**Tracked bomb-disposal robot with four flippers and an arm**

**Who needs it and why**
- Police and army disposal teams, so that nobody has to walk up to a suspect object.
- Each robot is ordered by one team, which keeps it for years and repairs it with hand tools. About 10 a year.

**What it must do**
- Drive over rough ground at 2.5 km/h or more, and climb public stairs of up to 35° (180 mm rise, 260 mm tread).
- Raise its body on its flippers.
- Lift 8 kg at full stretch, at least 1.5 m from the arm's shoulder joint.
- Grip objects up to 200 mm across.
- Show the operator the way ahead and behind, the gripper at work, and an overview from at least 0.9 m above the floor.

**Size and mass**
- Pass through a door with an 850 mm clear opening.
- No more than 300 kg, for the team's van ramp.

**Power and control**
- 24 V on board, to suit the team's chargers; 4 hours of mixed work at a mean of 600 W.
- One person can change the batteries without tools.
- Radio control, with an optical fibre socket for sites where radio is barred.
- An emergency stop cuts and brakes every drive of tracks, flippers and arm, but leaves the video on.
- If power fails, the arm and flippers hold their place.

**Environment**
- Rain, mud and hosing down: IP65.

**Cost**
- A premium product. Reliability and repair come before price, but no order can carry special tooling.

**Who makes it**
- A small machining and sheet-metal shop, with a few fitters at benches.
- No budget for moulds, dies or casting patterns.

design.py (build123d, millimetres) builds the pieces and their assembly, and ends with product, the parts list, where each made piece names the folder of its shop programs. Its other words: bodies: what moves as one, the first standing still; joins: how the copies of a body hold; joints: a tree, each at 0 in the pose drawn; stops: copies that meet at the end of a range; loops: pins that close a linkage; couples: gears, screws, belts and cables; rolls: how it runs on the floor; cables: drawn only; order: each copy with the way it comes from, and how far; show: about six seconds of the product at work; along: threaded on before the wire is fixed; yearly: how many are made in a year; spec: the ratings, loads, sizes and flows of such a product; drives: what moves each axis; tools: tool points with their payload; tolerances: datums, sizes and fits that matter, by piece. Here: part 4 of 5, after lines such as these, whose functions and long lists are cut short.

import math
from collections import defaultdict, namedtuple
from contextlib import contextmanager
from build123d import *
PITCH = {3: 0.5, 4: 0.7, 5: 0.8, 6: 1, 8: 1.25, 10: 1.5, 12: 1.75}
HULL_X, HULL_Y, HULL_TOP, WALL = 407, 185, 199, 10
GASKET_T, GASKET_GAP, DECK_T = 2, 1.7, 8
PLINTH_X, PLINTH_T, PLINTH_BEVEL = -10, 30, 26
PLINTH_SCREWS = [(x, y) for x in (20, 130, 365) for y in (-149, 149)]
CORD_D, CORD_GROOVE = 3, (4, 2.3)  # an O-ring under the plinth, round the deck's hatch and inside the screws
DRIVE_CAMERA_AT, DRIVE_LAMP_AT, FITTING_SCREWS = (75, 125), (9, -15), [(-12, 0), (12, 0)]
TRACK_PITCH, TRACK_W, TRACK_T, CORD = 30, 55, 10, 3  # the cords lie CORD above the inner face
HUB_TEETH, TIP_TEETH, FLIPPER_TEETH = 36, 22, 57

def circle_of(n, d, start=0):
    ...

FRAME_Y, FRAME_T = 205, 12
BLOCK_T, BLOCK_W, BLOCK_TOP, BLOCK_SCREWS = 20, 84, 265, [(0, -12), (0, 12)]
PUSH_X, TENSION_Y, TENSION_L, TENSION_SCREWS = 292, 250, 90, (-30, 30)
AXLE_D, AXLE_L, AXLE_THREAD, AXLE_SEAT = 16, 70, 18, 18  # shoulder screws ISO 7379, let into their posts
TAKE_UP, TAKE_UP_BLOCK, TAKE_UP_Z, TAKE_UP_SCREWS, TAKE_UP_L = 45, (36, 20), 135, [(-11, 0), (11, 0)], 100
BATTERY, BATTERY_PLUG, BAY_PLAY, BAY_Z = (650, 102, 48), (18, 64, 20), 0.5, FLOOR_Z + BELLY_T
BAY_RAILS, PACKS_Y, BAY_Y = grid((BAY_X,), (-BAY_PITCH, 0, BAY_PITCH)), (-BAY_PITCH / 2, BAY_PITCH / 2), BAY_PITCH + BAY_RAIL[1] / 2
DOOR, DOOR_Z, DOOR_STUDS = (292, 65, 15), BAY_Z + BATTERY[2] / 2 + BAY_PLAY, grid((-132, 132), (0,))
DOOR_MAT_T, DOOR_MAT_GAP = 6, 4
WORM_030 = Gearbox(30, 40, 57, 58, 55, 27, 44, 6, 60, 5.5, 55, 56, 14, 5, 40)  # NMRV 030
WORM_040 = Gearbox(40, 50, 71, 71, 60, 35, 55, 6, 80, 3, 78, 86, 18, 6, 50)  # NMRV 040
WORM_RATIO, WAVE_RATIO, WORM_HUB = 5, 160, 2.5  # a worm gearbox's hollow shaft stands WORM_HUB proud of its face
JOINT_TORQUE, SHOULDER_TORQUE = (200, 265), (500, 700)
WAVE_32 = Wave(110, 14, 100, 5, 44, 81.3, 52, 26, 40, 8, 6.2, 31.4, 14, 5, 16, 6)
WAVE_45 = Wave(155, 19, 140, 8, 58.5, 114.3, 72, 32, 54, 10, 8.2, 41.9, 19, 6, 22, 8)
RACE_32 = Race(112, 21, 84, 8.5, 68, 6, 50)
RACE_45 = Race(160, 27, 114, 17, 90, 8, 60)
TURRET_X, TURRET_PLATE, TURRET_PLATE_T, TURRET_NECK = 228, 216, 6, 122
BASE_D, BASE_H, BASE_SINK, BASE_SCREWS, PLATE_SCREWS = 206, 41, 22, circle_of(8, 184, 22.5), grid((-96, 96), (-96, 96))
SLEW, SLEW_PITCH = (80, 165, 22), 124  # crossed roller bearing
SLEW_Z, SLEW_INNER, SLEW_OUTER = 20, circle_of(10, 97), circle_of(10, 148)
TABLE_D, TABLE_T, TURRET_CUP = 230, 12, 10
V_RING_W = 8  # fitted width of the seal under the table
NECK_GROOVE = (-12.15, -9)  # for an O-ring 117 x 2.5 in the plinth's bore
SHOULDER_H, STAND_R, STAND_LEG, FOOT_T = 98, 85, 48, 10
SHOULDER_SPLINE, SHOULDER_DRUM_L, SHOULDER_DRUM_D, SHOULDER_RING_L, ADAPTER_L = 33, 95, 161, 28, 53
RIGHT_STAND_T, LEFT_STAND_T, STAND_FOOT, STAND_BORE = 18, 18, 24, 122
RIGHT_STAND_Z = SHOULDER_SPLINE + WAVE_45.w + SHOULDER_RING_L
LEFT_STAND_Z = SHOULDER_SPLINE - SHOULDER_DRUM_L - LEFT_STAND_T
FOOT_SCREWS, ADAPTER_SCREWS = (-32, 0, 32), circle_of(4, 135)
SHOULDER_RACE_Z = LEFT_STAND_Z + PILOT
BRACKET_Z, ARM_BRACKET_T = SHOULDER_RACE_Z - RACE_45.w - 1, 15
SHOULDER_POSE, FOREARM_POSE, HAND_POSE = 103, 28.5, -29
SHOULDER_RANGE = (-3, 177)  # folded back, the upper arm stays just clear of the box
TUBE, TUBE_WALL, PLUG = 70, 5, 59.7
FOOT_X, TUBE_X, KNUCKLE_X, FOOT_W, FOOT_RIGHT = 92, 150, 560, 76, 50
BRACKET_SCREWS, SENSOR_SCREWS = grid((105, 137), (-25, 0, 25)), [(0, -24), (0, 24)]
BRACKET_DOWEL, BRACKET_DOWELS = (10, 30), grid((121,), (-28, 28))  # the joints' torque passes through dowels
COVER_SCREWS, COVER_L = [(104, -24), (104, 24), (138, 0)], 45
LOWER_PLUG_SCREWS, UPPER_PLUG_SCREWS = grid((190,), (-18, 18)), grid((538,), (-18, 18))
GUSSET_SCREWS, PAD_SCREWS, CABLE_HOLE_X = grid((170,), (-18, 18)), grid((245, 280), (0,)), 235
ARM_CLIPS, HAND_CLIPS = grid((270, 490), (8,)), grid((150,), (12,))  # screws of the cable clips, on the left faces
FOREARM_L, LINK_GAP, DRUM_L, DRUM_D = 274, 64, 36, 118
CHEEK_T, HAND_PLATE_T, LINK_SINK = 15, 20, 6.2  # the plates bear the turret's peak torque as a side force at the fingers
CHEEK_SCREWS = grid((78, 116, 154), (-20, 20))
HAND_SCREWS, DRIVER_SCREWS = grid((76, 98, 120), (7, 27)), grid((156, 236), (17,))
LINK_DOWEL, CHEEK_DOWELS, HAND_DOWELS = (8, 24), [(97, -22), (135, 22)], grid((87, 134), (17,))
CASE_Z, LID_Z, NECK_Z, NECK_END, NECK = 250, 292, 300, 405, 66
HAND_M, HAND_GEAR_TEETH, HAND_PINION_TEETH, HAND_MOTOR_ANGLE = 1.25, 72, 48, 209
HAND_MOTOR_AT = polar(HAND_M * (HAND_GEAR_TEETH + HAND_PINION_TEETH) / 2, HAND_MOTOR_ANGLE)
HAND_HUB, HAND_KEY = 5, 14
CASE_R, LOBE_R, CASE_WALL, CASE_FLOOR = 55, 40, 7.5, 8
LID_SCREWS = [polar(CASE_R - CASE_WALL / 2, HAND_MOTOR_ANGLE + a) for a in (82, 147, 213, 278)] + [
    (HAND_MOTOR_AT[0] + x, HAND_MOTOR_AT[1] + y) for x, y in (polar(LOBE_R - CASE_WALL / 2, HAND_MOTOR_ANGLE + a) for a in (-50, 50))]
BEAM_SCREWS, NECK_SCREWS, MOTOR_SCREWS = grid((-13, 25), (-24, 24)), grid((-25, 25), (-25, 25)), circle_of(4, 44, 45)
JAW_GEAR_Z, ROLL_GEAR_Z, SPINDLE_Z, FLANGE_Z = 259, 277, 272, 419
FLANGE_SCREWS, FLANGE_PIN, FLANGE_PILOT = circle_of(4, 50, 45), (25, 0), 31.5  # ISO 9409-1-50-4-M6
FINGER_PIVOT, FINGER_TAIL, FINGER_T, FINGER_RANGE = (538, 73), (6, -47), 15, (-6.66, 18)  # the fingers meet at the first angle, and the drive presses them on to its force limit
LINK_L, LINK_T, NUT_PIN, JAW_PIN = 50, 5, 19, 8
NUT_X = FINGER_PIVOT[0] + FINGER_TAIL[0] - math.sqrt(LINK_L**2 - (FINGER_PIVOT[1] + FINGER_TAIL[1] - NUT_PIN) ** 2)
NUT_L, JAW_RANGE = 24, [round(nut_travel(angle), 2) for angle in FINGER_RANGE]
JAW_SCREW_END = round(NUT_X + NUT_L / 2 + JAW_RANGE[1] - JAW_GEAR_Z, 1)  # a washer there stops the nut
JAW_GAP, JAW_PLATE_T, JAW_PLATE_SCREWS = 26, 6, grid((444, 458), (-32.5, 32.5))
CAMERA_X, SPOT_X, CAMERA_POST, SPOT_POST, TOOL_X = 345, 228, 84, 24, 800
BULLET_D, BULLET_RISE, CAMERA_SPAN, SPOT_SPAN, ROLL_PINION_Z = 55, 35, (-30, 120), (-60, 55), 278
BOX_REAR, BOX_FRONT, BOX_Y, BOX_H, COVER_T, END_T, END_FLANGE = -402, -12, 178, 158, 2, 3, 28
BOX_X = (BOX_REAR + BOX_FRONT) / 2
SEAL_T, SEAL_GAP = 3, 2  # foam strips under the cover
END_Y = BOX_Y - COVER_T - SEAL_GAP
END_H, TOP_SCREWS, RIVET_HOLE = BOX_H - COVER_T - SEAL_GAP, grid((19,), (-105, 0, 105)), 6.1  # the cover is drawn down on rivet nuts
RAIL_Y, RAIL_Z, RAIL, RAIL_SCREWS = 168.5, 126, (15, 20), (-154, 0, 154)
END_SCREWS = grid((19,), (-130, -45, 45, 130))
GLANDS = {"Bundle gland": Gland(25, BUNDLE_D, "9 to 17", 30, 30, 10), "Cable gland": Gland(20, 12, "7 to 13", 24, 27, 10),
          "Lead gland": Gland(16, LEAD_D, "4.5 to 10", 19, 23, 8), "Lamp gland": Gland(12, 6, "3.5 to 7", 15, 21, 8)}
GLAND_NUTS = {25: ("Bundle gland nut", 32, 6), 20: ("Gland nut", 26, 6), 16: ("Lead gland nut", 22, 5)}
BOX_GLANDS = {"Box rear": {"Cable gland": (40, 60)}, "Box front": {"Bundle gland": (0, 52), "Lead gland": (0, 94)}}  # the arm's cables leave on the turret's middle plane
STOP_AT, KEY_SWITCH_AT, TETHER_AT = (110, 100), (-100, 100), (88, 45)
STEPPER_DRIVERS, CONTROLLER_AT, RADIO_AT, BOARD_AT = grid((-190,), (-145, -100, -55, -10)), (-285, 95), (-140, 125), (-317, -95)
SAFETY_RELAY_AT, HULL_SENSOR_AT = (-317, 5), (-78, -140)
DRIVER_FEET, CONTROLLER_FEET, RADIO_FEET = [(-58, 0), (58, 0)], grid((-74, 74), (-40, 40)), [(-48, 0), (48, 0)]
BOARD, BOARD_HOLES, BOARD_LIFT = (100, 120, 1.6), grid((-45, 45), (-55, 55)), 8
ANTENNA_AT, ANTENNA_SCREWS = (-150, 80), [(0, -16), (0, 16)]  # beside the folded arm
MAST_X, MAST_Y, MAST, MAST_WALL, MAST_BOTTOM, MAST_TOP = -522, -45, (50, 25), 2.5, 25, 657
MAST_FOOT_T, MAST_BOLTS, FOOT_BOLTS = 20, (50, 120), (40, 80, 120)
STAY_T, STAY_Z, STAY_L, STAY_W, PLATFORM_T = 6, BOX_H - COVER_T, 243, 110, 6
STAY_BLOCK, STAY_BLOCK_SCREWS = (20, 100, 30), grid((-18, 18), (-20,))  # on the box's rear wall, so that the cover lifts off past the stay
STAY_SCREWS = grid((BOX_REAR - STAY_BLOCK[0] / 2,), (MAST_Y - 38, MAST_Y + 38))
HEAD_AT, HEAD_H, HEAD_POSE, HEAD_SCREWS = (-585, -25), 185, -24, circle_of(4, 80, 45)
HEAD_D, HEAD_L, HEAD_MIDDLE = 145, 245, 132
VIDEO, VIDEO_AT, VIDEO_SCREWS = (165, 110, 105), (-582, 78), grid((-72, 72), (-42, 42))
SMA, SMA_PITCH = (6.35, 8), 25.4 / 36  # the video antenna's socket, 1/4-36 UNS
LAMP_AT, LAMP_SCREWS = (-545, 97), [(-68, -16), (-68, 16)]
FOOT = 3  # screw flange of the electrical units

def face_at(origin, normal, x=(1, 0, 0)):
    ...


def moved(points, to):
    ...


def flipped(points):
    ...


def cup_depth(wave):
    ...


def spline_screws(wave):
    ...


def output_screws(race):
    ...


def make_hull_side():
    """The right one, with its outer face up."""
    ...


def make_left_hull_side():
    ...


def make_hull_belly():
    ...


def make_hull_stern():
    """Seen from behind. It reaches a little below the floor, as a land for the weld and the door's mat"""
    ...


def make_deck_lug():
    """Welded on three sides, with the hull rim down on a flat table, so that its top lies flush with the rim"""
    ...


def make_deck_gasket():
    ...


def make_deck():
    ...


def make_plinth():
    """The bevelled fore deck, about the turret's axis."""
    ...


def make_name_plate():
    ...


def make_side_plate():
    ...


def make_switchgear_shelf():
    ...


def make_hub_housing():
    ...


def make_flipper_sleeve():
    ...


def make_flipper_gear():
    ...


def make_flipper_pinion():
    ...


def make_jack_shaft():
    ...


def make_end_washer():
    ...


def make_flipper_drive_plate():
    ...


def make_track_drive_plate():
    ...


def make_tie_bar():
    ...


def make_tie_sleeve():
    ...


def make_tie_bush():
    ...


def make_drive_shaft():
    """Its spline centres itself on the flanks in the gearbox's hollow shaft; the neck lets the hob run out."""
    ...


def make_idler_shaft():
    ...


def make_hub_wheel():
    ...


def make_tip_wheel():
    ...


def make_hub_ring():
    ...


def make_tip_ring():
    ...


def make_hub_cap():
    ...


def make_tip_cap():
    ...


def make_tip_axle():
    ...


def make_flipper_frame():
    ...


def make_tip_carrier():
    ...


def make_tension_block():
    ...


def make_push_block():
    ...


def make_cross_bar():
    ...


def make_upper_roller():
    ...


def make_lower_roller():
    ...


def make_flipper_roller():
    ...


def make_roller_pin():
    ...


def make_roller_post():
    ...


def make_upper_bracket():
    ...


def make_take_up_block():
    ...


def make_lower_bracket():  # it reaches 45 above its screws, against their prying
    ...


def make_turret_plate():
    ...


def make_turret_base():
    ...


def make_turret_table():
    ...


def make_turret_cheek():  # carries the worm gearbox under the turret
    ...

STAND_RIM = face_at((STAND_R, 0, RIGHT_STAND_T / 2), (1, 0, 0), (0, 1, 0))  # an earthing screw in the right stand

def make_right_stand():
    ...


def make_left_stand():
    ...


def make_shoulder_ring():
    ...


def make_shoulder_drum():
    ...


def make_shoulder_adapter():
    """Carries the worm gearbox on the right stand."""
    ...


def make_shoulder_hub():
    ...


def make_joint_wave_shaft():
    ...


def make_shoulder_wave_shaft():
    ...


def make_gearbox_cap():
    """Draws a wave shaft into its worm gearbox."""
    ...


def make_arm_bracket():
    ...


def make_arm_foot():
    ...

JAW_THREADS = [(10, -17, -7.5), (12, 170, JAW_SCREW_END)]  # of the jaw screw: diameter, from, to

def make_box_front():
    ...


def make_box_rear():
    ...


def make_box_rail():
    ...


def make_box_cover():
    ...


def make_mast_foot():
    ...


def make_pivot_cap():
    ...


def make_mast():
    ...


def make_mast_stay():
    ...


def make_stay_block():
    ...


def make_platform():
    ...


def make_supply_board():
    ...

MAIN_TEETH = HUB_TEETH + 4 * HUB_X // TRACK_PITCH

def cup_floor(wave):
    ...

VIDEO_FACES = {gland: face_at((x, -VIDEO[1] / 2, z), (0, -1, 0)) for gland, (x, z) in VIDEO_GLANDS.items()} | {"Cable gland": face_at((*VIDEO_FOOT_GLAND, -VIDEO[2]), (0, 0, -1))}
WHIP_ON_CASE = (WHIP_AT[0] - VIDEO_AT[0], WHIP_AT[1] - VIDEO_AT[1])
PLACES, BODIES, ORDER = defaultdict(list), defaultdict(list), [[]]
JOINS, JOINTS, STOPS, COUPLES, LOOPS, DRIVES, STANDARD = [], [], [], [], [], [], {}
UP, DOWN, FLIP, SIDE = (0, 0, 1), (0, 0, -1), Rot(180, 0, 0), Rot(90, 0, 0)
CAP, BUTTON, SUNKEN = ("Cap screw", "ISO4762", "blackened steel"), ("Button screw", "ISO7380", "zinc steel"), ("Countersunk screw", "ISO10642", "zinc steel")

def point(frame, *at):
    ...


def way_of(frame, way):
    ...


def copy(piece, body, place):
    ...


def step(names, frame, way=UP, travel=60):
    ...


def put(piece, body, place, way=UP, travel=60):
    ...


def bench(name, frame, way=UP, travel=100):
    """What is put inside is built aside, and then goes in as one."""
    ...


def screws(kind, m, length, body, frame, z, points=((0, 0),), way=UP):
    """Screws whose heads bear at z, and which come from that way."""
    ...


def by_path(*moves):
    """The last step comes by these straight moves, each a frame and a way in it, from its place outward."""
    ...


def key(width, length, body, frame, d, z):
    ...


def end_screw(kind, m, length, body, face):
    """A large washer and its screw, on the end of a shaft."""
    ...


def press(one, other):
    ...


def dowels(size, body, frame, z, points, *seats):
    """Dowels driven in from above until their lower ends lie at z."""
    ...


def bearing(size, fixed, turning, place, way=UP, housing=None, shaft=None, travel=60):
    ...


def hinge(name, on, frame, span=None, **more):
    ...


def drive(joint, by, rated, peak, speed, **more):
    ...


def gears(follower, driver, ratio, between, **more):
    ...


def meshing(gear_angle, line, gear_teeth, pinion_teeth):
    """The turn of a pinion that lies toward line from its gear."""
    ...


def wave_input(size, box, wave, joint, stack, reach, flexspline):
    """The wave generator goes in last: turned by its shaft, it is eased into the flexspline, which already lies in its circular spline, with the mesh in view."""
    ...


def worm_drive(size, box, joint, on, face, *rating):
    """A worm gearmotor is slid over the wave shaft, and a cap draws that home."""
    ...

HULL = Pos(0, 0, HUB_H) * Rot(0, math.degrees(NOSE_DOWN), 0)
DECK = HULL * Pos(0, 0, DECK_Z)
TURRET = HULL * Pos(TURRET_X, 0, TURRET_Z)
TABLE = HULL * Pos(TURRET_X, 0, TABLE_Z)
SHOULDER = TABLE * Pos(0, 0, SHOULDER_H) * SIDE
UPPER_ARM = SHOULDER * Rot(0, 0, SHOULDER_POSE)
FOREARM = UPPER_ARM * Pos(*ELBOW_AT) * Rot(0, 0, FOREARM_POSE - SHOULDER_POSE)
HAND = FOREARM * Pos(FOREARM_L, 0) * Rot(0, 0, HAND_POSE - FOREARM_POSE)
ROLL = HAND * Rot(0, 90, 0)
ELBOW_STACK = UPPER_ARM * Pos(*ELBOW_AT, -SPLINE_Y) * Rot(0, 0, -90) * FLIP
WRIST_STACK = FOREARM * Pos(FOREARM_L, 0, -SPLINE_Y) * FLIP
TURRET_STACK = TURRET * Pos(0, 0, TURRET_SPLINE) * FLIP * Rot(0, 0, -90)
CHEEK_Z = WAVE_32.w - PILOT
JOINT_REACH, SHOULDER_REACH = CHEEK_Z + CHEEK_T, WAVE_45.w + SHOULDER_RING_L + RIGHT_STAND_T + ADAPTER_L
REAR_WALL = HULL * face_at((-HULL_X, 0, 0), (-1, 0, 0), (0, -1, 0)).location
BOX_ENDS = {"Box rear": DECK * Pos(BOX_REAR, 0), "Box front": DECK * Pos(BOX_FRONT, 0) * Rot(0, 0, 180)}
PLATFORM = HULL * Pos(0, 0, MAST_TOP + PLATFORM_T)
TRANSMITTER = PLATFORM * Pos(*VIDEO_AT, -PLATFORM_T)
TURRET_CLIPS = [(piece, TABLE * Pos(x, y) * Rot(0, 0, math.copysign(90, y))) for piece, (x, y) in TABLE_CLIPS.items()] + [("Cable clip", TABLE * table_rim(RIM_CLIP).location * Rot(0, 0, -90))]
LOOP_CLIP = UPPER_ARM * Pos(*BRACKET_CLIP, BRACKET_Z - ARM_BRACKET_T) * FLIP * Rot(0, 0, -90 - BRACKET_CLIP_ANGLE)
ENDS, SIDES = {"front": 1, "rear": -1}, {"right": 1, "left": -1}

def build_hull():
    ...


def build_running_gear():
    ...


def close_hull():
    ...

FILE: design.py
def fit_batteries():
    """The packs are charged in place, or changed by hand with the robot on its tracks. The door's mat seals the stern and holds them home in the dock."""
    for y in PACKS_Y:
        put("Battery", "hull", HULL * Pos(-HULL_X, y, BAY_Z), (-1, 0, 0), BATTERY[0] + 50)
    frame = REAR_WALL * Pos(0, DOOR_Z)
    with bench("battery door", frame, UP, 40):
        door = put("Battery door", "hull", frame)
        JOINS.append([put("Door mat", "hull", frame * Pos(0, 0, DOOR_MAT_GAP), DOWN), door, "glue"])
    step([copy("Star knob", "hull", frame * Pos(*at, DOOR[2])) for at in DOOR_STUDS], frame, UP, 20)


def build_box():
    board = DECK * Pos(*BOARD_AT)
    step([copy("Board spacer", "hull", board * Pos(*at)) for at in BOARD_HOLES], board)
    put("Supply board", "hull", board * Pos(0, 0, BOARD_LIFT))
    screws(CAP, 3, 16, "hull", board, BOARD_LIFT + BOARD[2], BOARD_HOLES)
    units = [("Controller", CONTROLLER_AT, CONTROLLER_FEET), ("Data radio", RADIO_AT, RADIO_FEET), ("Safety relay", SAFETY_RELAY_AT, RADIO_FEET), ("Tilt sensor", HULL_SENSOR_AT, SENSOR_SCREWS)]
    for piece, at, feet in [("Stepper driver", at, DRIVER_FEET) for at in STEPPER_DRIVERS] + units:
        put(piece, "hull", DECK * Pos(*at), UP, 90)
        screws(BUTTON, 4, 10, "hull", DECK * Pos(*at), FOOT, feet)
    for piece, frame in BOX_ENDS.items():
        wall = frame * face_at((0, 0, 0), (-1, 0, 0), (0, -1, 0)).location
        put("Foot gasket", "hull", frame, UP, 100)
        with bench(piece.lower(), frame, UP, 100):
            end = put(piece, "hull", frame)
            for side in (-1, 1):
                JOINS.append([put("End seal", "hull", frame * Pos(0, side * (END_Y + SEAL_T / 2)), (0, side, 0), 20), end, "glue"])
            JOINS.extend([nut, end, "stake"] for nut in step([copy("Rivet nut", "hull", frame * Pos(*at, END_H)) for at in TOP_SCREWS], frame, UP, 20))
            for gland, (y, z) in BOX_GLANDS[piece].items():
                put(gland, "hull", wall * Pos(-y, z))
                put(GLAND_NUTS[GLANDS[gland].thread][0], "hull", wall * Pos(-y, z, -END_T) * FLIP)
            if piece == "Box rear":
                for control, (y, z) in (("Emergency stop button", STOP_AT), ("Key switch", KEY_SWITCH_AT)):
                    put(control, "hull", wall * Pos(-y, z))
                    put("Panel nut", "hull", wall * Pos(-y, z, -END_T) * FLIP)
                put("Tether socket", "hull", socket := wall * Pos(-TETHER_AT[0], TETHER_AT[1]))
                put("Gland nut", "hull", socket * Pos(0, 0, -END_T) * FLIP)
                put("Stay block", "hull", frame * Pos(-STAY_BLOCK[0] / 2, MAST_Y, STAY_Z), (-1, 0, 0))
                screws(BUTTON, 5, 16, "hull", wall * Pos(-MAST_Y, STAY_Z), -END_T, STAY_BLOCK_SCREWS, DOWN)
        screws(BUTTON, 5, 12, "hull", frame, GASKET_GAP + END_T, END_SCREWS)
    for turn in (0, 180):
        JOINS.append([put("Side seal", "hull", DECK * Pos(BOX_X, 0) * Rot(0, 0, turn) * Pos(0, BOX_Y - 1.5)), "Deck-1", "glue"])
        put("Box rail", "hull", DECK * Pos(BOX_X, 0, RAIL_Z) * Rot(0, 0, turn) * Pos(0, RAIL_Y), (0, 1, 0), 30)
    for frame in BOX_ENDS.values():
        screws(BUTTON, 4, 12, "hull", frame * face_at((0, 0, RAIL_Z), (-1, 0, 0), (0, -1, 0)).location, 0, [(-RAIL_Y, 0), (RAIL_Y, 0)])
    with bench("box cover", DECK, UP, 170):
        cover = put("Box cover", "hull", DECK * Pos(BOX_X, 0))
        for frame in BOX_ENDS.values():
            JOINS.append([put("Top seal", "hull", frame * Pos(0, 0, BOX_H - COVER_T), DOWN, 170), cover, "glue"])
        put("Antenna", "hull", DECK * Pos(*ANTENNA_AT, BOX_H))
        screws(BUTTON, 4, 10, "hull", DECK * Pos(*ANTENNA_AT), BOX_H - COVER_T, ANTENNA_SCREWS, DOWN)
    for frame in BOX_ENDS.values():
        screws(BUTTON, 4, 12, "hull", frame, BOX_H, TOP_SCREWS)
    for side in SIDES:
        screws(BUTTON, 4, 10, "hull", DECK * Pos(BOX_X, 0, RAIL_Z) * Rot(90 * SIDES[side], 0, 0), BOX_Y, [(x, 0) for x in RAIL_SCREWS])


def build_mast():
    foot, head = HULL * Pos(MAST_X, MAST_Y) * SIDE, PLATFORM * Pos(*HEAD_AT)
    pan = head * Rot(0, 0, HEAD_POSE)
    tilt = pan * Pos(0, 0, HEAD_H) * SIDE
    with bench("mast", HULL, UP, 200):
        JOINS.append([put("Platform", "hull", HULL * Pos(0, 0, MAST_TOP)), put("Mast", "hull", HULL * Pos(MAST_X, MAST_Y), DOWN), "weld"])
        hinge("pan", "hull", pan, (-170 - HEAD_POSE, 170 - HEAD_POSE))
        hinge("tilt", "pan", tilt, (-45, 90))
        pane = tilt * face_at((HEAD_D / 2 - 12, 0, -(HEAD_MIDDLE / 2 + 0.1 + HEAD_L / 2) / 2), (1, 0, 0), (0, 1, 0)).location
        base, post, drums, _ = step([copy("Head base", "hull", head), copy("Head post", "pan", pan), copy("Head camera", "tilt", tilt), copy("Head window", "tilt", pane)], head)
        # The head's "brake" is its self-locking worms
        drive("pan", (base, post), 2, 4, 30)
        drive("tilt", (post, drums), 3, 6, 20)
        screws(BUTTON, 6, 16, "hull", head, -PLATFORM_T, HEAD_SCREWS, DOWN)
        with bench("transmitter", TRANSMITTER, DOWN, 60):
            put("Video transmitter", "hull", TRANSMITTER)
            for gland, face in VIDEO_FACES.items():
                put(gland, "hull", TRANSMITTER * face.location)
        screws(BUTTON, 4, 12, "hull", TRANSMITTER, PLATFORM_T, VIDEO_SCREWS)
        put("Mast lamp", "hull", PLATFORM * Pos(*LAMP_AT))
        by_path((PLATFORM, (0, 0, 5)), (PLATFORM, (0, 80, 0)))
        screws(BUTTON, 4, 10, "hull", PLATFORM * Pos(*LAMP_AT), 4.5, LAMP_SCREWS)
        put("Video antenna", "hull", TRANSMITTER * Pos(*WHIP_ON_CASE), UP, 20)
        put("Mast stay", "hull", DECK * Pos(MAST_X, MAST_Y, STAY_Z), DOWN, 360)
    screws(BUTTON, 5, 16, "hull", DECK, STAY_Z + STAY_T, STAY_SCREWS)
    put("Pivot cap", "hull", foot * Pos(0, MAST_BOLTS[0], -MAST[1] / 2 - MAST_FOOT_T) * FLIP)
    for z, length in zip(MAST_BOLTS, (60, 45)):
        put("Mast spacer", "hull", foot * Pos(0, z, MAST_WALL - MAST[1] / 2))
        screws(CAP, 8, length, "hull", foot, MAST[1] / 2, [(0, z)])


def clip(piece, body, place):
    put(piece, body, place)
    screws(BUTTON, 5, 8, body, place, 1.8)


def build_turret():
    wave, stack, face = WAVE_32, TURRET_STACK, TURRET_STACK * Pos(0, 0, JOINT_REACH)
    hinge("turret", "hull", TURRET, (-160, 160))
    hinge("turret input", "hull", TURRET)
    with bench("turret", HULL, UP, 100):
        put("Plinth", "hull", DECK * Pos(TURRET_X, 0))
        put("Turret plate", "hull", TURRET)
        screws(BUTTON, 6, 16, "hull", TURRET, 0, PLATE_SCREWS)
        with bench("turret base", TURRET, UP, 60):
            base = put("Turret base", "hull", TURRET)
            put("Neck O-ring", "hull", TURRET * Pos(0, 0, sum(NECK_GROOVE) / 2), DOWN)
        screws(CAP, 8, 45, "hull", TURRET, BASE_H - BASE_SINK, BASE_SCREWS)
        press(put("V-ring", "hull", TABLE * Pos(0, 0, -TABLE_T - V_RING_W)), base)
        seat = TURRET * Pos(0, 0, SLEW_Z)
        step([copy("Turret bearing outer ring", "hull", seat), copy("Turret bearing inner ring", "turret", seat)], seat)
        screws(CAP, 5, 25, "hull", seat, SLEW[2] - 5.4, SLEW_OUTER)
        table = put("Turret table", "turret", TABLE)
        screws(CAP, 5, 25, "turret", TABLE, -5.5, SLEW_INNER)
        flexspline = put("Joint flexspline", "turret", stack)
        screws(CAP, wave.boss_m, 20, "turret", stack, cup_floor(wave), circle_of(8, wave.boss_pcd))
        put("Joint circular spline", "hull", stack)
        wave_input("Joint", WORM_030, wave, "turret", stack, JOINT_REACH, flexspline)
        put("Turret cheek", "hull", stack * Pos(0, 0, CHEEK_Z), UP, 90)
        screws(CAP, 5, 25, "hull", face, 5 - CHEEK_T, spline_screws(wave))
        worm_drive("Joint", WORM_030, "turret", "hull", face, *JOINT_TORQUE, 10)
        press(put("Table plug", "turret", TABLE), table)
        put("Plinth O-ring", "hull", DECK * Pos(TURRET_X, 0, CORD_GROOVE[1] / 2), DOWN, 120)
    screws(CAP, 6, 30, "hull", DECK, PLINTH_T - 8, PLINTH_SCREWS)


def wave_output(size, joint, fixed, wave, race, stack, angle, seat, length):
    """Output bearing, hub and flexspline, turned by the joint's angle; seat is the bearing's face toward them."""
    down, turned = Pos(0, 0, seat - race.w), stack * Rot(0, 0, angle)
    step([copy(f"{size} bearing outer ring", fixed, stack * down), copy(f"{size} bearing inner ring", joint, turned * down)], stack)
    put(f"{size} hub", joint, turned * Pos(0, 0, -cup_depth(wave)))
    flexspline = put(f"{size} flexspline", joint, turned)
    screws(CAP, wave.boss_m, length, joint, turned, cup_floor(wave), circle_of(8, wave.boss_pcd))
    return flexspline


def stand(piece, z):
    put(piece, "turret", SHOULDER * Pos(0, 0, z), DOWN)
    screws(BUTTON, 8, 20, "turret", TABLE, FOOT_T, [(x, STAND_FOOT / 2 - z) for x in FOOT_SCREWS])


def build_shoulder():
    wave, stack = WAVE_45, SHOULDER * Pos(0, 0, SHOULDER_SPLINE)
    face = stack * Pos(0, 0, SHOULDER_REACH)
    # Each range is that of one joint alone. From the absolute encoders and the hull's tilt sensor the controller also keeps the arm off hull, box, antennas and mast,
    # and keeps the centre of mass 100 inside the tracks' contacts: at full reach with its payload the front flippers stay within 75 degrees of level
    hinge("shoulder", "turret", SHOULDER, [limit - SHOULDER_POSE for limit in SHOULDER_RANGE])
    hinge("shoulder input", "turret", SHOULDER)
    stand("Right stand", RIGHT_STAND_Z)
    screws(BUTTON, 5, 8, "turret", SHOULDER * Pos(0, 0, RIGHT_STAND_Z) * STAND_RIM.location, 0)
    put("Shoulder ring", "turret", stack * Pos(0, 0, wave.w), DOWN)
    put("Shoulder circular spline", "turret", stack, DOWN)
    put("Shoulder drum", "turret", stack, DOWN)
    stand("Left stand", LEFT_STAND_Z)
    with bench("shoulder output", stack, DOWN, 170):
        flexspline = wave_output("Shoulder", "shoulder", "turret", wave, RACE_45, stack, SHOULDER_POSE, SHOULDER_RACE_Z - SHOULDER_SPLINE, 100)
    screws(CAP, 8, 180, "turret", SHOULDER, SHOULDER_RACE_Z - RACE_45.w + RACE_45.sink, spline_screws(wave), DOWN)
    wave_input("Shoulder", WORM_040, wave, "shoulder", stack, SHOULDER_REACH, flexspline)
    put("Shoulder adapter", "turret", face * Pos(0, 0, -ADAPTER_L), UP, 140)
    screws(CAP, 6, 55, "turret", face, -15, ADAPTER_SCREWS)
    worm_drive("Shoulder", WORM_040, "shoulder", "turret", face, *SHOULDER_TORQUE, 10)
    for piece, place in TURRET_CLIPS:
        clip(piece, "turret", place)


def clips(piece, body, frame, holes):
    for at in holes:
        clip(piece, body, frame * Pos(*at, -TUBE / 2) * FLIP * Rot(0, 0, 90))


def build_upper_arm():
    arm, body, h = UPPER_ARM, "shoulder", TUBE / 2
    front, left = arm * Pos(0, -h) * SIDE, BRACKET_Z - ARM_BRACKET_T
    with bench("upper arm", arm, DOWN, 20):
        foot = put("Arm foot", body, arm)
        bracket = put("Arm bracket", body, arm * Pos(0, 0, BRACKET_Z), DOWN)
        screws(CAP, 8, 25, body, arm, left + 8, BRACKET_SCREWS, DOWN)
        dowels(BRACKET_DOWEL, body, arm * Pos(0, 0, left) * FLIP, -BRACKET_DOWEL[1], BRACKET_DOWELS, bracket, foot)
        put("Upper arm tube", body, arm, (1, 0, 0))
        knuckle = put("Knuckle", body, arm, (1, 0, 0))
        for z, way in ((h, UP), (-h, DOWN)):
            screws(BUTTON, 8, 16, body, arm, z, LOWER_PLUG_SCREWS + UPPER_PLUG_SCREWS, way)
        screws(BUTTON, 8, 16, body, front, 0, moved(UPPER_PLUG_SCREWS, (-10, 0)))
        put("Arm gusset", body, front)
        screws(BUTTON, 8, 30, body, front, 12, GUSSET_SCREWS)
        put("Rest pad", body, front)
        screws(BUTTON, 5, 16, body, front, 10, PAD_SCREWS)
        put("Foot cover", body, arm * Pos(0, 0, FOOT_RIGHT))
        screws(CAP, 5, 50, body, arm, FOOT_RIGHT + COVER_L - 5.5, COVER_SCREWS)
        clip("Cable clip", body, LOOP_CLIP)
        clips("Cable clip", body, arm, ARM_CLIPS)
    screws(CAP, 8, 20, body, arm, left + 8, output_screws(RACE_45), DOWN)
    put("Tilt sensor", body, sensor := arm * Pos(0, 0, left) * FLIP)
    screws(BUTTON, 4, 10, body, sensor, FOOT, SENSOR_SCREWS)
    return knuckle


def build_joint(joint, on, link, stack, angle, span, speed):
    """Elbow and wrist are alike: each is stacked up on its output bearing at the bench, and goes on to its link from the left."""
    wave, face, axis = WAVE_32, stack * Pos(0, 0, JOINT_REACH), stack * FLIP
    hinge(joint, on, axis, span)
    hinge(f"{joint} input", on, axis)
    with bench(f"{joint} reducer", stack, UP, 120):
        flexspline = wave_output("Joint", joint, on, wave, RACE_32, stack, angle, -DRUM_L, 30)
        put("Joint drum", on, stack)
        put("Joint circular spline", on, stack)
        wave_input("Joint", WORM_030, wave, joint, stack, JOINT_REACH, flexspline)
        cheek = put("Joint cheek", on, stack * Pos(0, 0, CHEEK_Z), UP, 90)
        screws(CAP, 5, 70, on, stack, RACE_32.sink - RACE_32.w - DRUM_L, spline_screws(wave), DOWN)
    screws(CAP, 6, 20, on, face, -LINK_SINK, [(-x, y) for x, y in CHEEK_SCREWS])
    dowels(LINK_DOWEL, on, face, -LINK_DOWEL[1], [(-x, y) for x, y in CHEEK_DOWELS], cheek, link)
    worm_drive("Joint", WORM_030, joint, on, face, *JOINT_TORQUE, speed)


def build_forearm():
    plate = FOREARM * Pos(0, 0, TUBE / 2)
    with bench("forearm", plate, UP, 90):
        forearm, side = put("Forearm", "elbow", FOREARM), put("Forearm plate", "elbow", plate)
        screws(CAP, 6, 20, "elbow", plate, CHEEK_T - LINK_SINK, CHEEK_SCREWS)
        dowels(LINK_DOWEL, "elbow", plate, CHEEK_T - LINK_DOWEL[1], CHEEK_DOWELS, side, forearm)
    screws(CAP, 6, 20, "elbow", plate, CHEEK_T - LINK_SINK, output_screws(RACE_32))
    return forearm


def hand_motor(name, face, turn, seat, rotor, more=()):
    """A gearmotor on the far side of an 8 mm wall, with its pinion."""
    hinge(rotor, "wrist", ROLL * Pos(*HAND_MOTOR_AT))
    motor, shaft, *_ = step([copy(f"{name} gearmotor", "wrist", face), copy(f"{name} gearmotor shaft", rotor, face * turn), *[copy(piece, "wrist", place) for piece, place in more]], face, DOWN)
    screws(SUNKEN, 5, 16, "wrist", face, 8, MOTOR_SCREWS)
    key(4, HAND_KEY, rotor, face * turn, 12, seat + 9.2 - HAND_KEY)
    by_path((face * turn, (3, 0, 0)), (face, (0, 0, 40)))
    pinion = put("Hand pinion", rotor, face * turn * Pos(0, 0, seat))
    end_screw(BUTTON, 5, 10, rotor, face * Pos(0, 0, seat + 10))
    return (motor, shaft), pinion


def build_hand():
    plate, turn = HAND * Pos(0, 0, TUBE / 2), meshing(0, HAND_MOTOR_ANGLE, HAND_GEAR_TEETH, HAND_PINION_TEETH)
    ratio, jaw_face, roll_face = -HAND_GEAR_TEETH / HAND_PINION_TEETH, ROLL * Pos(*HAND_MOTOR_AT, CASE_Z), ROLL * Pos(*HAND_MOTOR_AT, NECK_Z) * FLIP
    hinge("gripper roll", "wrist", ROLL, (-180, 180))
    hinge("jaw screw", "wrist", ROLL)
    with bench("hand", plate, UP, 90):
        beam, side = put("Hand beam", "wrist", HAND), put("Hand plate", "wrist", plate)
        screws(CAP, 6, 25, "wrist", plate, HAND_PLATE_T - LINK_SINK, HAND_SCREWS)
        dowels(LINK_DOWEL, "wrist", plate, -LINK_DOWEL[1] / 2, HAND_DOWELS, side, beam)
        put("Hand driver", "wrist", driver := plate * Pos(*[(a + b) / 2 for a, b in zip(*DRIVER_SCREWS)]))
        screws(BUTTON, 4, 10, "wrist", plate, FOOT, DRIVER_SCREWS)
        clips("Lead clip", "wrist", HAND, HAND_CLIPS)
        with bench("jaw drive", ROLL, UP, 220):
            put("Gear case", "wrist", ROLL * Pos(0, 0, CASE_Z))
            jaw_motor, jaw_pinion = hand_motor("Jaw", jaw_face, turn, JAW_GEAR_Z - CASE_Z, "jaw pinion", [("Jaw encoder", jaw_face * Pos(0, 0, -130) * FLIP)])
        screws(SUNKEN, 6, 20, "wrist", ROLL, CASE_Z + CASE_FLOOR, BEAM_SCREWS)
        with bench("roll drive", ROLL):
            housing = put("Roll housing", "wrist", ROLL * Pos(0, 0, NECK_Z))
            rings = [bearing("6907", "wrist", "gripper roll", ROLL * Pos(0, 0, z), way, housing) for z, way in ((NECK_Z - 3, DOWN), (NECK_END - 10, UP))]
            put("Case lid", "wrist", ROLL * Pos(0, 0, LID_Z), DOWN)
            screws(SUNKEN, 6, 20, "wrist", ROLL, LID_Z, NECK_SCREWS, DOWN)
            roll_motor, roll_pinion = hand_motor("Roll", roll_face, FLIP * turn * FLIP, NECK_Z - ROLL_PINION_Z - 10, "roll pinion")
            with bench("spindle", ROLL, UP, 150):
                spindle = put("Roll spindle", "gripper roll", ROLL * Pos(0, 0, FLANGE_Z))
                for seat in (ROLL * Pos(0, 0, FLANGE_Z - 6), ROLL * Pos(0, 0, SPINDLE_Z) * FLIP):
                    press(put("Flanged bush", "gripper roll", seat), spindle)
                press(put("Flange dowel", "gripper roll", ROLL * Pos(*FLANGE_PIN, FLANGE_Z - 10)), spindle)
            for ring in rings:
                press(ring, spindle)
            key(10, 18, "gripper roll", ROLL, 35, ROLL_GEAR_Z + 1)
            by_path((ROLL, (5.5, 0, 0)), (ROLL, (0, 0, -40)))
            roll_gear = put("Roll gear", "gripper roll", ROLL * Pos(0, 0, ROLL_GEAR_Z), DOWN)
            JOINS.append([put("Spindle circlip", "gripper roll", ROLL * Pos(0, 0, ROLL_GEAR_Z - 1.5), DOWN), spindle, "snap"])
            screw = put("Jaw screw", "jaw screw", ROLL * Pos(0, 0, JAW_GEAR_Z), UP, 190)
            key(4, HAND_KEY, "jaw screw", ROLL, 12, JAW_GEAR_Z + 9.5 - HAND_KEY)
            jaw_gear = put("Jaw gear", "jaw screw", ROLL * Pos(0, 0, JAW_GEAR_Z), DOWN)
            put("Jaw gear nut", "jaw screw", ROLL * Pos(0, 0, JAW_GEAR_Z - HAND_HUB) * FLIP)  # sets the screw's end play
        screws(CAP, 4, 16, "wrist", ROLL, NECK_Z, LID_SCREWS)
        # Camera and lamp are aimed on their studs, which thread lock then holds
        for post, piece, x, y, height in (("Camera post", "Hand camera", CAMERA_X, NECK / 2, CAMERA_POST), ("Spot post", "Hand lamp", SPOT_X, 36, SPOT_POST)):
            put(post, "wrist", foot := HAND * Pos(x, y) * Rot(-90, 0, 0))
            put(piece, "wrist", foot * Pos(0, 0, height))
    screws(CAP, 6, 25, "wrist", plate, HAND_PLATE_T - LINK_SINK, output_screws(RACE_32))
    gears("roll pinion", "gripper roll", ratio, (roll_pinion, roll_gear))
    drive("gripper roll", roll_motor, 15, 30, 28)
    gears("jaw screw", "jaws", -360 / PITCH[12], (screw, build_gripper()))
    gears("jaw pinion", "jaw screw", ratio, (jaw_pinion, jaw_gear))
    drive("jaws", jaw_motor, 3900, 5000, 2.2, **{"with": "gripper roll"})  # 350 N and 25 mm/s between the fingers


def build_gripper():
    put("Gripper base", "gripper roll", ROLL * Pos(0, 0, FLANGE_Z), UP, 120)
    screws(CAP, 6, 20, "gripper roll", ROLL, FLANGE_Z + 10, FLANGE_SCREWS)
    JOINTS.append({"name": "jaws", "type": "slide", "on": "gripper roll", "moves": "jaws", "at": point(HAND, NUT_X, 0, 0), "axis": way_of(ROLL, UP), "range": JAW_RANGE})
    tail = moved([FINGER_TAIL], FINGER_PIVOT)[0]
    lean = math.degrees(math.atan2(tail[1] - NUT_PIN, tail[0] - NUT_X))
    with bench("fingers", ROLL):
        nut = put("Jaw nut", "jaws", HAND * Pos(NUT_X, 0))
        for name, half in (("upper", HAND), ("lower", HAND * FLIP)):
            pivot, eye = half * Pos(*FINGER_PIVOT), half * Pos(NUT_X, NUT_PIN)
            finger, link = hinge(f"{name} finger", "gripper roll", pivot), hinge(f"{name} link", "jaws", eye)
            LOOPS.append({"between": [link, finger], "at": point(half, *tail, 0), "axis": way_of(half, UP)})
            press(put("Jaw pin", "jaws", eye * Pos(0, 0, -12)), nut)
            put("Jaw link", link, eye * Rot(0, 0, lean) * Pos(0, 0, -(FINGER_T + LINK_T) / 2 - 0.2), DOWN)
            with bench(f"{name} finger", half):
                blade = put("Finger", finger, pivot)
                for outward in (Pos(), FLIP):
                    press(put("Finger bush", finger, pivot * outward * Pos(0, 0, FINGER_T / 2)), blade)
                press(put("Jaw pin", finger, half * Pos(*tail, -12)), blade)
            put("Jaw link", link, eye * Rot(0, 0, lean) * Pos(0, 0, (FINGER_T + LINK_T) / 2 + 0.2))
            put("Finger pin", "gripper roll", pivot)
    washer = end_screw(BUTTON, 6, 12, "jaw screw", ROLL * Pos(0, 0, JAW_GEAR_Z + JAW_SCREW_END))
    STOPS.extend({"joint": "jaws", "at": at, "between": pair} for at, pair in zip(JAW_RANGE, (["Finger-1", "Finger-2"], [nut, washer])))
    for half in (HAND, HAND * FLIP):
        put("Gripper plate", "gripper roll", half * Pos(0, 0, (JAW_GAP + JAW_PLATE_T) / 2))
        screws(BUTTON, 5, 16, "gripper roll", half, JAW_GAP / 2 + JAW_PLATE_T, JAW_PLATE_SCREWS)
        screws(BUTTON, 6, 16, "gripper roll", half, JAW_GAP / 2 + JAW_PLATE_T, [FINGER_PIVOT] + flipped([FINGER_PIVOT]))
    return nut


build_hull()
build_running_gear()
close_hull()
build_turret()
build_box()
build_mast()
build_shoulder()
build_joint("elbow", "shoulder", build_upper_arm(), ELBOW_STACK, SHOULDER_POSE - FOREARM_POSE - 90, [SHOULDER_POSE - FOREARM_POSE - bend for bend in (190, -30)], 10)
build_joint("wrist", "elbow", build_forearm(), WRIST_STACK, FOREARM_POSE - HAND_POSE, [FOREARM_POSE - HAND_POSE - bend for bend in (90, -90)], 7)
build_hand()
fit_batteries()


# ======== Pieces
AL, PLATE_AL, HARD_AL, STEEL, ALLOY = "aluminium 6061-T6", "aluminium 5052-H32", "aluminium 7075-T6", "steel C45", "alloy steel 42CrMo4"
GREEN, YELLOW, BLACK, BRIGHT = "#24493f paint", "#f0dc46 paint", "#1d1d20 paint", "bright aluminium"

MADE = {
    (PLATE_AL, GREEN): ["Hull side", "Left hull side", "Hull belly", "Hull stern", "Deck lug", "Side plate"],
    (AL, GREEN): ["Deck", "Plinth", "Upper bracket", "Lower bracket", "Take-up block", "Tie bush", "Mast foot", "Battery door"],
    (AL, "#6f7450 paint"): ["Turret plate"],
    (PLATE_AL, "#8a4a3a paint"): ["Name plate"],
    ("rubber EPDM", "black rubber"): ["Deck gasket", "Foot gasket"],
    (PLATE_AL, BRIGHT): ["Switchgear shelf", "Battery strap"],
    (AL, BRIGHT): ["Flipper drive plate", "Track drive plate", "Tie bar", "Tie sleeve", "Hub cap", "Tip cap", "Turret cheek", "Shoulder ring", "Shoulder adapter", "Box rail", "Pivot cap",
                   "Gear case", "Case lid", "Battery rail", "Gearbox cap"],
    (HARD_AL, BRIGHT): ["Shoulder hub", "Joint hub"],
    (AL, BLACK): ["Hub housing", "Hub wheel", "Tip wheel", "Hub ring", "Tip ring", "Flipper frame", "Tip carrier", "Tension block", "Push block", "Cross bar", "Roller post",
                  "Shoulder drum", "Joint drum", "Camera post", "Spot post"],
    (ALLOY, "bright steel"): ["Flipper sleeve", "Jack shaft", "Drive shaft", "Idler shaft"],
    ("case-hardening steel 16MnCr5", "bright steel"): ["Flipper gear", "Flipper pinion"],
    (ALLOY, "zinc steel"): ["Roller pin"],
    (STEEL, "bright steel"): ["End washer", "Tip axle", "Joint wave shaft", "Shoulder wave shaft", "Roll gear", "Jaw gear", "Hand pinion"],
    ("stainless steel 303", "stainless steel"): ["Jaw screw", "Finger pin"],
    ("stainless steel 304", "stainless steel"): ["Jaw link"],
    ("phosphor bronze", "bronze"): ["Finger bush", "Jaw nut"],
    ("acetal (POM)", "#f0dc46 plastic"): ["Upper roller", "Lower roller", "Flipper roller"],
    ("rubber NBR", "black rubber"): ["Rest pad"],
    (AL, YELLOW): ["Turret base", "Turret table", "Right stand", "Left stand", "Arm bracket", "Arm foot", "Foot cover", "Upper arm tube", "Arm gusset", "Knuckle", "Joint cheek", "Forearm plate",
                   "Forearm", "Hand plate", "Hand beam", "Roll housing", "Gripper base", "Gripper plate", "Mast", "Mast stay", "Stay block", "Platform"],
    (HARD_AL, YELLOW): ["Roll spindle", "Finger"],
    (PLATE_AL, YELLOW): ["Box front", "Box rear", "Box cover"],
    ("FR4", "green plastic"): ["Supply board"],
}
pieces = {name: {"folder": name.lower().replace(" ", "_").replace("-", "_"), "material": material, "finish": finish} for (material, finish), names in MADE.items() for name in names}


def tapped(m, z0, z1, points=((0, 0),), male=False, pitch=None):
    return [{"male": male, "d": m, "pitch": pitch or PITCH[m], "from": [x, y, z0], "to": [x, y, z1]} for x, y in points]


def bought(what, *parts):
    """The parts of one bought unit: name, material, finish, grams and, if any, threads."""
    for name, material, finish, grams, *threads in parts:
        pieces[name] = {"bought": what, "material": material, "finish": finish, "grams": grams, **({"threads": sum(threads, [])} if threads else {})}


pieces["Jaw screw"]["threads"] = [t for d, z0, z1 in JAW_THREADS for t in tapped(d, z0, z1, male=True)]
pieces["Jaw nut"]["threads"] = [{"male": False, "d": 12, "pitch": PITCH[12], "from": [-12, 0, 0], "to": [12, 0, 0]}]
pieces["Tension block"]["threads"] = [{"male": False, "d": 10, "pitch": PITCH[10], "from": [-BLOCK_T / 2, y, TENSION_Y - FRAME_Y - FRAME_T], "to": [BLOCK_T / 2, y, TENSION_Y - FRAME_Y - FRAME_T]}
                                      for y in TENSION_SCREWS]
for name, height in (("Camera post", CAMERA_POST), ("Spot post", SPOT_POST)):
    pieces[name]["threads"] = tapped(8, -2, -8, male=True) + tapped(8, height + 2, height + 8, male=True)
pieces["Roll housing"]["threads"] = [{"male": False, "d": 8, "pitch": PITCH[8], "from": [0, NECK / 2, CAMERA_X - NECK_Z], "to": [0, NECK / 2 - 8.5, CAMERA_X - NECK_Z]}]
pieces["Hand beam"]["threads"] = [{"male": False, "d": 8, "pitch": PITCH[8], "from": [SPOT_X, 36, 0], "to": [SPOT_X, 22, 0]}]

pieces |= STANDARD | {name: {"bought": what, "finish": "zinc steel"} for name, what in (("Tension screw", f"ISO4017 M10x{TENSION_L}"), ("Lock nut", "ISO4032 M10"), ("Jaw gear nut", "ISO7040 M10"),
                                                                 ("Flange dowel", "ISO2338 6x20"), ("Jaw pin", "ISO2338 8x24"), ("Take-up screw", f"ISO4017 M6x{TAKE_UP_L}"))}
pieces |= {f"{name} O-ring": {"bought": f"ORING {size}", "material": "rubber NBR", "finish": "black rubber"} for name, size in (("Hub", "95x2.5"), ("Neck", "117x2.5"))}
bought("O-ring cord 3, nbr, vulcanised into a ring of 1260", ("Plinth O-ring", "rubber NBR", "black rubber", 11))
pieces |= {f"Bearing 6004 {ring} ring": {"bought": "BEARING 6004"} for ring in ("inner", "outer")}
bought("cylindrical roller bearing NU1005, 25 x 47 x 12, static 13.2 kN", *[(f"Bearing NU1005 {ring} ring", "bearing steel", "bright steel", 42) for ring in ("inner", "outer")])
bought(f"shoulder screw ISO 7379 {AXLE_D} x {AXLE_L}, M12, with thread lock", ("Roller axle", "alloy steel", "blackened steel", 155, tapped(12, -4, -AXLE_THREAD, male=True)))
bought("shim ring 20 x 28 x 1, steel, DIN 988, or the next thickness that fills the gap", ("Shim ring", "steel", "bright steel", 2.4))
bought("V-ring seal VL-200, nbr", ("V-ring", "rubber NBR", "black rubber", 25))
bought("star knob 40, M8 threaded bush, DIN 6336", ("Star knob", "PA6-GF30", "black plastic", 20.5, tapped(8, 0, 14)))
bought("closed-end blind rivet nut M4, sealed spacer head 9 x 2, sheet 0.5-3, steel", ("Rivet nut", "steel", "zinc steel", 2.6, tapped(4, SEAL_GAP, SEAL_GAP - 15)))
pieces["Rivet nut"]["set"] = True
bought("deep groove ball bearing 6907-2RS, 35 x 55 x 10", *[(f"Bearing 6907 {ring} ring", "bearing steel", "bright steel", 37.5) for ring in ("inner", "outer")])
bought("double row deep groove ball bearing 4206-2RS, 30 x 62 x 20, static 20.8 kN", ("Bearing 4206 inner ring", "bearing steel", "bright steel", 85),
       ("Bearing 4206 outer ring", "bearing steel", "bright steel", 205))
bought("taper roller bearing 32010, 50 x 80 x 20, static 88 kN, packed with grease", ("Bearing 32010 outer ring", "bearing steel", "bright steel", 110),
       ("Bearing 32010 inner ring", "bearing steel", "bright steel", 260))
bought("shim rings 50 x 62, steel, DIN 988, as a pack of about 2", ("Cone shim", "steel", "bright steel", 16.5))
bought("wedge lock washer M8, glued pair, 8.7 x 16.6 x 2.5, DIN 25201", ("Lock washer M8", "hardened steel", "zinc steel", 2.8))
bought("needle roller bearing HK3020, 30 x 37 x 20", ("Needle bearing cup", "case-hardened sheet steel", "bright steel", 21), ("Needle bearing needles", "bearing steel", "bright steel", 22))
bought("rotary shaft seal 60 x 80 x 8, type A, nbr", ("Hub seal", "rubber NBR", "black rubber", 28))
bought("rotary shaft seal 35 x 47 x 7, type A, nbr", ("Wheel shaft seal", "rubber NBR", "black rubber", 9))
bought("shaft circlip DIN 471 42 x 1.75, groove 39.5 x 1.85", ("Sleeve circlip", "spring steel", "blackened steel", 6.5))
bought("shaft circlip DIN 471 35 x 1.5, groove 33 x 1.6", ("Spindle circlip", "spring steel", "blackened steel", 4))
bought("bore circlip DIN 472 62 x 2, groove 65 x 2.15", ("Bearing circlip", "spring steel", "blackened steel", 11))
bought("flanged sintered bush 12 x 18 x 12, flange 24 x 3", ("Flanged bush", "sintered bronze", "bronze", 15))
bought("steel spacer M8, 12 x 22.5", ("Mast spacer", "steel", "zinc steel", 10))
bought("steel spacer M5, 10 x 2.5", ("Retainer spacer", "steel", "zinc steel", 1.1))
bought("aluminium spacer M3, 6 x 8", ("Board spacer", "aluminium", BRIGHT, 0.5))
bought("rubber-lined cable clip 14 mm, M5", ("Cable clip", "zinc steel", "black rubber", 8.5))
bought("rubber-lined cable clip 12 mm, M5", ("Power clip", "zinc steel", "black rubber", 7.5))
bought("rubber-lined cable clip 9 mm, M5", ("Lead clip", "zinc steel", "black rubber", 6.5))
for (name, gland), grams in zip(GLANDS.items(), (19, 9, 6, 3.5)):
    bought(f"cable gland M{gland.thread} x 1.5, cable {gland.grips} mm, nylon, with sealing ring, IP68", (name, "PA6", "black plastic", grams, tapped(gland.thread, 0, -gland.length, male=True, pitch=1.5)))
for (thread, (name, _, height)), grams in zip(GLAND_NUTS.items(), (2.8, 2, 1.3)):
    bought(f"gland lock nut M{thread} x 1.5, polyamide", (name, "PA6", "black plastic", grams, tapped(thread, 0, height, pitch=1.5)))
bought("emergency stop button 22 mm, head 40, twist release, 2 NC, IP65", ("Emergency stop button", "PA6", "red plastic", 60, tapped(22, 0, -47, male=True, pitch=1)))
bought("key switch 22 mm, 1 NO, IP65", ("Key switch", "zinc", "nickel", 55, tapped(22, 0, -47, male=True, pitch=1)))
bought("rubber blanking plug 20", ("Table plug", "rubber EPDM", "black rubber", 5))
bought("self-adhesive closed-cell foam strip 3 x 3", ("End seal", "foam", "black rubber", 0.3))
bought("self-adhesive closed-cell foam strip 4 x 3", ("Side seal", "foam", "black rubber", 0.6))
bought("self-adhesive closed-cell foam strip 28 x 3", ("Top seal", "foam", "black rubber", 4))
bought("self-adhesive closed-cell foam strip 65 x 6", ("Door mat", "foam", "black rubber", 12))
bought("panel nut M22 x 1", ("Panel nut", "PA6", "black plastic", 4, tapped(22, 0, 8, pitch=1)))
bought(f"endless corded rubber track {TRACK_W} x {TRACK_PITCH} x {MAIN_TEETH}, length +8/0", ("Main track", "rubber NR", "black rubber", 2300))
bought(f"endless corded rubber track {TRACK_W} x {TRACK_PITCH} x {FLIPPER_TEETH}, length +8/0, in matched pairs", ("Flipper track", "rubber NR", "black rubber", 1950))
bought("DC gear motor 24 V 1000 W, 170 N m at 50 rpm, with encoder and brake, bevel gearbox 60 to 1, splined hollow shaft JIS D 2001 30 x 22 x 1.25",
       ("Track gearbox", "aluminium", "grey paint", 4800), ("Track motor", "steel", "black paint", 5200), ("Track gearbox shaft", "steel", "bright steel", 480))
bought("DC gear motor 24 V 400 W, 200 N m at 10 rpm, with multi-turn absolute encoder and brake, helical-hypoid gearbox 300 to 1, hollow shaft 25",
       ("Flipper gearbox", "aluminium", "grey paint", 5500), ("Flipper motor", "steel", "black paint", 3800), ("Flipper gearbox shaft", "steel", "bright steel", 340))
bought(f"stepper gear motor NEMA 23, 1.9 N m, 48 V 3 A, with multi-turn absolute encoder and brake 2 N m, worm gearbox 030, {WORM_RATIO} to 1, hollow shaft 14, IP65",
       ("Joint gearbox", "aluminium", "#3f74b8 paint", 1000), ("Joint motor shield", "aluminium", BRIGHT, 200), ("Joint motor", "steel", "#3a3438 paint", 800), ("Joint motor encoder", "aluminium", BRIGHT, 500),
       ("Joint gearbox shaft", "steel", "bright steel", 155))
bought(f"stepper gear motor NEMA 34, 4.5 N m, 48 V 5 A, with multi-turn absolute encoder and brake 4 N m, worm gearbox 040, {WORM_RATIO} to 1, hollow shaft 18, IP65",
       ("Shoulder gearbox", "aluminium", "#a9a9ad paint", 2000), ("Shoulder motor shield", "aluminium", BRIGHT, 450), ("Shoulder motor", "steel", "#3a3438 paint", 1900),
       ("Shoulder motor encoder", "aluminium", BRIGHT, 750),
       ("Shoulder gearbox shaft", "steel", "bright steel", 220))
bought("planetary gear motor 24 V 90 W, 26 to 1, 6 N m, with multi-turn absolute encoder and brake 0.4 N m, IP65", ("Jaw gearmotor", "steel", "black paint", 1500, tapped(5, 0, -10, MOTOR_SCREWS)),
       ("Jaw encoder", "aluminium", BRIGHT, 180), ("Jaw gearmotor shaft", "steel", "bright steel", 35, tapped(5, JAW_GEAR_Z - CASE_Z + 9.8, JAW_GEAR_Z - CASE_Z - 1.2)))
bought("planetary gear motor 24 V 60 W, 400 to 1, 12 N m, with multi-turn absolute encoder and brake 0.2 N m, IP65", ("Roll gearmotor", "steel", "black paint", 1250, tapped(5, 0, -10, MOTOR_SCREWS)),
       ("Roll gearmotor shaft", "steel", "bright steel", 40, tapped(5, NECK_Z - ROLL_PINION_Z - 0.2, NECK_Z - ROLL_PINION_Z - 11.2)))
for size, frame, torque, grams in (("Joint", 32, 178, (445, 178, 267)), ("Shoulder", 45, 523, (1150, 460, 690))):
    bought(f"strain wave reducer, high-torque cup component set {frame} with Oldham coupling, {WAVE_RATIO} to 1, {torque} N m",
           *[(f"{size} {part}", "alloy steel", "bright steel", g) for part, g in zip(("circular spline", "flexspline", "wave generator"), grams)])
bought("sealed bolted crossed roller bearing 80 x 165 x 22, static 50.9 kN", ("Turret bearing outer ring", "bearing steel", "bright steel", 1450),
       ("Turret bearing inner ring", "bearing steel", "bright steel", 1150, tapped(5, SLEW[2], 0, SLEW_INNER)))
for size, race, wave, load, finish, grams in (("Joint", RACE_32, WAVE_32, 38, "blackened steel", (520, 760)), ("Shoulder", RACE_45, WAVE_45, 76, YELLOW, (1500, 1900))):
    bought(f"sealed crossed roller output bearing {race.od} x {race.w}, static {load} kN", (f"{size} bearing outer ring", "bearing steel", finish, grams[0]),
           (f"{size} bearing inner ring", "bearing steel", "bright steel", grams[1], tapped(wave.boss_m, race.w, race.w - 14, circle_of(8, wave.boss_pcd)), tapped(race.out_m, -1, 17, output_screws(race))))
bought("pan-tilt camera head 24 V 20 W, two stepper motors with worm gears and encoders, zoom camera, IP66", ("Head base", "aluminium", "black paint", 600, tapped(6, 0, 14, HEAD_SCREWS)),
       ("Head post", "aluminium", "#e3e1de paint", 2300), ("Head camera", "aluminium", "#e3e1de paint", 1500), ("Head window", "glass", "#262a36 plastic", 25))
bought("slide-in lithium-ion battery 24 V 50 Ah, 70 cells 21700, 100 A, 150 A for 10 s, with fuse 150 A, protection board, thermistor, remote switch input and keyed plug",
       ("Battery", "aluminium", "#2b4f8a paint", 6200))
bought("two-bay battery dock 24 V 250 A, with floating sockets and covered terminals", ("Battery dock", "PA6-GF30", "black plastic", 620))
bought("two-axis servo amplifier 24 V, 2 x 120 A peak, with enable input, brake outputs and CAN", ("Servo amplifier", "aluminium", BLACK, 900))
bought("closed-loop stepper driver 20 to 60 V 6 A, with torque limit, enable input and brake output", ("Stepper driver", "aluminium", BLACK, 280))
bought("two-axis servo driver 24 V, 2 x 10 A, with enable input, brake outputs and CAN, IP65", ("Hand driver", "aluminium", BLACK, 90))
bought("robot controller 12 V 6 W, 32 bit, with CAN, pulse outputs, watchdog contacts, relay outputs and video switch", ("Controller", "aluminium", BRIGHT, 450))
bought("data radio 12 V 5 W", ("Data radio", "aluminium", BRIGHT, 220))
bought("DC contactor 250 A, coil 24 V 4 W with suppressor, mirror contact", ("Contactor", "PA6", "black plastic", 420))
bought("fuse holder with fuses 200 A, 30 A and 10 A, 32 V", ("Main fuse", "PA6", "black plastic", 150))
bought("fuse block with minus bar 250 A and fuses 30 A and 10 A, 32 V", ("Fuse block", "PA6", "black plastic", 170))
bought("aluminium-housed resistor 10 ohm 25 W", ("Precharge resistor", "aluminium", BRIGHT, 15))
bought("force-guided relay 6 A, coil 24 V 0.5 W with suppressor, mirror contact and slow fuse 1 A", ("Precharge relay", "PA6", "black plastic", 35))
bought("DC converter 24 V to 48 V 10 A, with soft start and braking clamp", ("Arm converter", "aluminium", BRIGHT, 480))
bought("two-channel safety relay 24 V 2 W, latching, with three outputs, monitored reset and contactor feedback", ("Safety relay", "PA6", "yellow plastic", 260))
bought("driving camera 12 V 2 W, IP67", ("Drive camera", "aluminium", BRIGHT, 220, tapped(4, 0, 9, FITTING_SCREWS)))
bought("LED driving lamp 12 V 3 W, IP67", ("Drive lamp", "aluminium", BRIGHT, 60, tapped(4, 0, 9, FITTING_SCREWS)))
bought("bullet camera 12 V 2 W, IP67", ("Hand camera", "aluminium", BRIGHT, 330, tapped(8, 0, 10)))
bought("LED spot lamp 12 V 5 W, IP67", ("Hand lamp", "aluminium", BRIGHT, 240, tapped(8, 0, 10)))
bought("LED search lamp 12 V 10 W, IP67", ("Mast lamp", "aluminium", "black paint", 380))
bought("video transmitter 1.2 GHz, 12 V 12 W, in a sealed case with SMA socket",
       ("Video transmitter", "aluminium", YELLOW, 1100, tapped(4, 0, -10, VIDEO_SCREWS), tapped(SMA[0], 0, SMA[1], [WHIP_ON_CASE], True, SMA_PITCH),
        [{"male": False, "d": GLANDS[gland].thread, "pitch": 1.5, "from": point(face.location), "to": point(face.location, 0, 0, -13)} for gland, face in VIDEO_FACES.items()]))
bought("whip antenna 1.2 GHz with SMA plug", ("Video antenna", "TPE", "black plastic", 12, tapped(SMA[0], 0, SMA[1] + 2, pitch=SMA_PITCH)))
bought("stub antenna for the data radio, with sealed foot, IP67", ("Antenna", "PA6-GF30", "black plastic", 70, tapped(4, 0, 10, ANTENNA_SCREWS)))
bought("forged pad eye 64 x 28, 3 kN", ("Lashing eye", "steel", "black paint", 55))
bought("charging socket M20, 2 poles, 30 A, IP67", ("Charging socket", "brass", "nickel", 40, tapped(20, 0, -18, male=True, pitch=1.5)))
bought("optical fibre socket M20, IP67", ("Tether socket", "brass", "nickel", 40, tapped(20, 0, -18, male=True, pitch=1.5)))
bought("membrane breather vent M20, IP67", ("Breather vent", "brass", "nickel", 40, tapped(20, 0, -18, male=True, pitch=1.5)))
bought("absolute tilt sensor 12 V, CAN, IP65", ("Tilt sensor", "aluminium", BRIGHT, 60))


def copies(name, part):
    return [place * part for place in PLACES[name]]


if __name__ == "__main__":
    assembly = Compound(children=[
        *copies("Hull belly", make_hull_belly()),  # Hull belly
        *copies("Hull side", make_hull_side()),  # Hull side
        *copies("Left hull side", make_left_hull_side()),  # Left hull side
        *copies("Hull stern", make_hull_stern()),  # Hull stern
        *copies("Deck lug", make_deck_lug()),  # Deck lug
        *copies("Name plate", make_name_plate()),  # Name plate
        *copies("Side plate", make_side_plate()),  # Side plate
        *copies("Mast foot", make_mast_foot()),  # Mast foot
        *copies("Upper bracket", make_upper_bracket()),  # Upper bracket
        *copies("Take-up block", make_take_up_block()),  # Take-up block
        *copies("Roller post", make_roller_post()),  # Roller post
        *copies("Upper roller", make_upper_roller()),  # Upper roller
        *copies("Roller pin", make_roller_pin()),  # Roller pin
        *copies("Lower bracket", make_lower_bracket()),  # Lower bracket
        *copies("Lower roller", make_lower_roller()),  # Lower roller
        *copies("Hub housing", make_hub_housing()),  # Hub housing
        *copies("Flipper sleeve", make_flipper_sleeve()),  # Flipper sleeve
        *copies("Flipper gear", make_flipper_gear()),  # Flipper gear
        *copies("Flipper drive plate", make_flipper_drive_plate()),  # Flipper drive plate
        *copies("Jack shaft", make_jack_shaft()),  # Jack shaft
        *copies("Tie bar", make_tie_bar()),  # Tie bar
        *copies("Track drive plate", make_track_drive_plate()),  # Track drive plate
        *copies("Flipper pinion", make_flipper_pinion()),  # Flipper pinion
        *copies("End washer", make_end_washer()),  # End washer
        *copies("Tie sleeve", make_tie_sleeve()),  # Tie sleeve
        *copies("Tie bush", make_tie_bush()),  # Tie bush
        *copies("Idler shaft", make_idler_shaft()),  # Idler shaft
        *copies("Flipper frame", make_flipper_frame()),  # Flipper frame
        *copies("Tension block", make_tension_block()),  # Tension block
        *copies("Tip carrier", make_tip_carrier()),  # Tip carrier
        *copies("Push block", make_push_block()),  # Push block
        *copies("Tip axle", make_tip_axle()),  # Tip axle
        *copies("Flipper roller", make_flipper_roller()),  # Flipper roller
        *copies("Drive shaft", make_drive_shaft()),  # Drive shaft
        *copies("Cross bar", make_cross_bar()),  # Cross bar
        *copies("Hub wheel", make_hub_wheel()),  # Hub wheel
        *copies("Tip wheel", make_tip_wheel()),  # Tip wheel
        *copies("Tip cap", make_tip_cap()),  # Tip cap
        *copies("Tip ring", make_tip_ring()),  # Tip ring
        *copies("Hub cap", make_hub_cap()),  # Hub cap
        *copies("Hub ring", make_hub_ring()),  # Hub ring
        *copies("Switchgear shelf", make_switchgear_shelf()),  # Switchgear shelf
        *copies("Deck gasket", make_deck_gasket()),  # Deck gasket
        *copies("Deck", make_deck()),  # Deck
        *copies("Plinth", make_plinth()),  # Plinth
        *copies("Turret plate", make_turret_plate()),  # Turret plate
        *copies("Turret base", make_turret_base()),  # Turret base
        *copies("Turret table", make_turret_table()),  # Turret table
        *copies("Turret cheek", make_turret_cheek()),  # Turret cheek
        *copies("Joint wave shaft", make_joint_wave_shaft()),  # Joint wave shaft
        *copies("Gearbox cap", make_gearbox_cap()),  # Gearbox cap
        *copies("Supply board", make_supply_board()),  # Supply board
        *copies("Box rear", make_box_rear()),  # Box rear
        *copies("Box front", make_box_front()),  # Box front
        *copies("Box rail", make_box_rail()),  # Box rail
        *copies("Box cover", make_box_cover()),  # Box cover
        *copies("Platform", make_platform()),  # Platform
        *copies("Mast", make_mast()),  # Mast
        *copies("Mast stay", make_mast_stay()),  # Mast stay
        *copies("Stay block", make_stay_block()),  # Stay block
        *copies("Pivot cap", make_pivot_cap()),  # Pivot cap
        *copies("Right stand", make_right_stand()),  # Right stand
        *copies("Shoulder adapter", make_shoulder_adapter()),  # Shoulder adapter
        *copies("Shoulder wave shaft", make_shoulder_wave_shaft()),  # Shoulder wave shaft
        *copies("Shoulder ring", make_shoulder_ring()),  # Shoulder ring
        *copies("Shoulder drum", make_shoulder_drum()),  # Shoulder drum
        *copies("Left stand", make_left_stand()),  # Left stand
        *copies("Shoulder hub", make_shoulder_hub()),  # Shoulder hub
        *copies("Arm foot", make_arm_foot()),  # Arm foot
        *copies("Arm bracket", make_arm_bracket()),  # Arm bracket
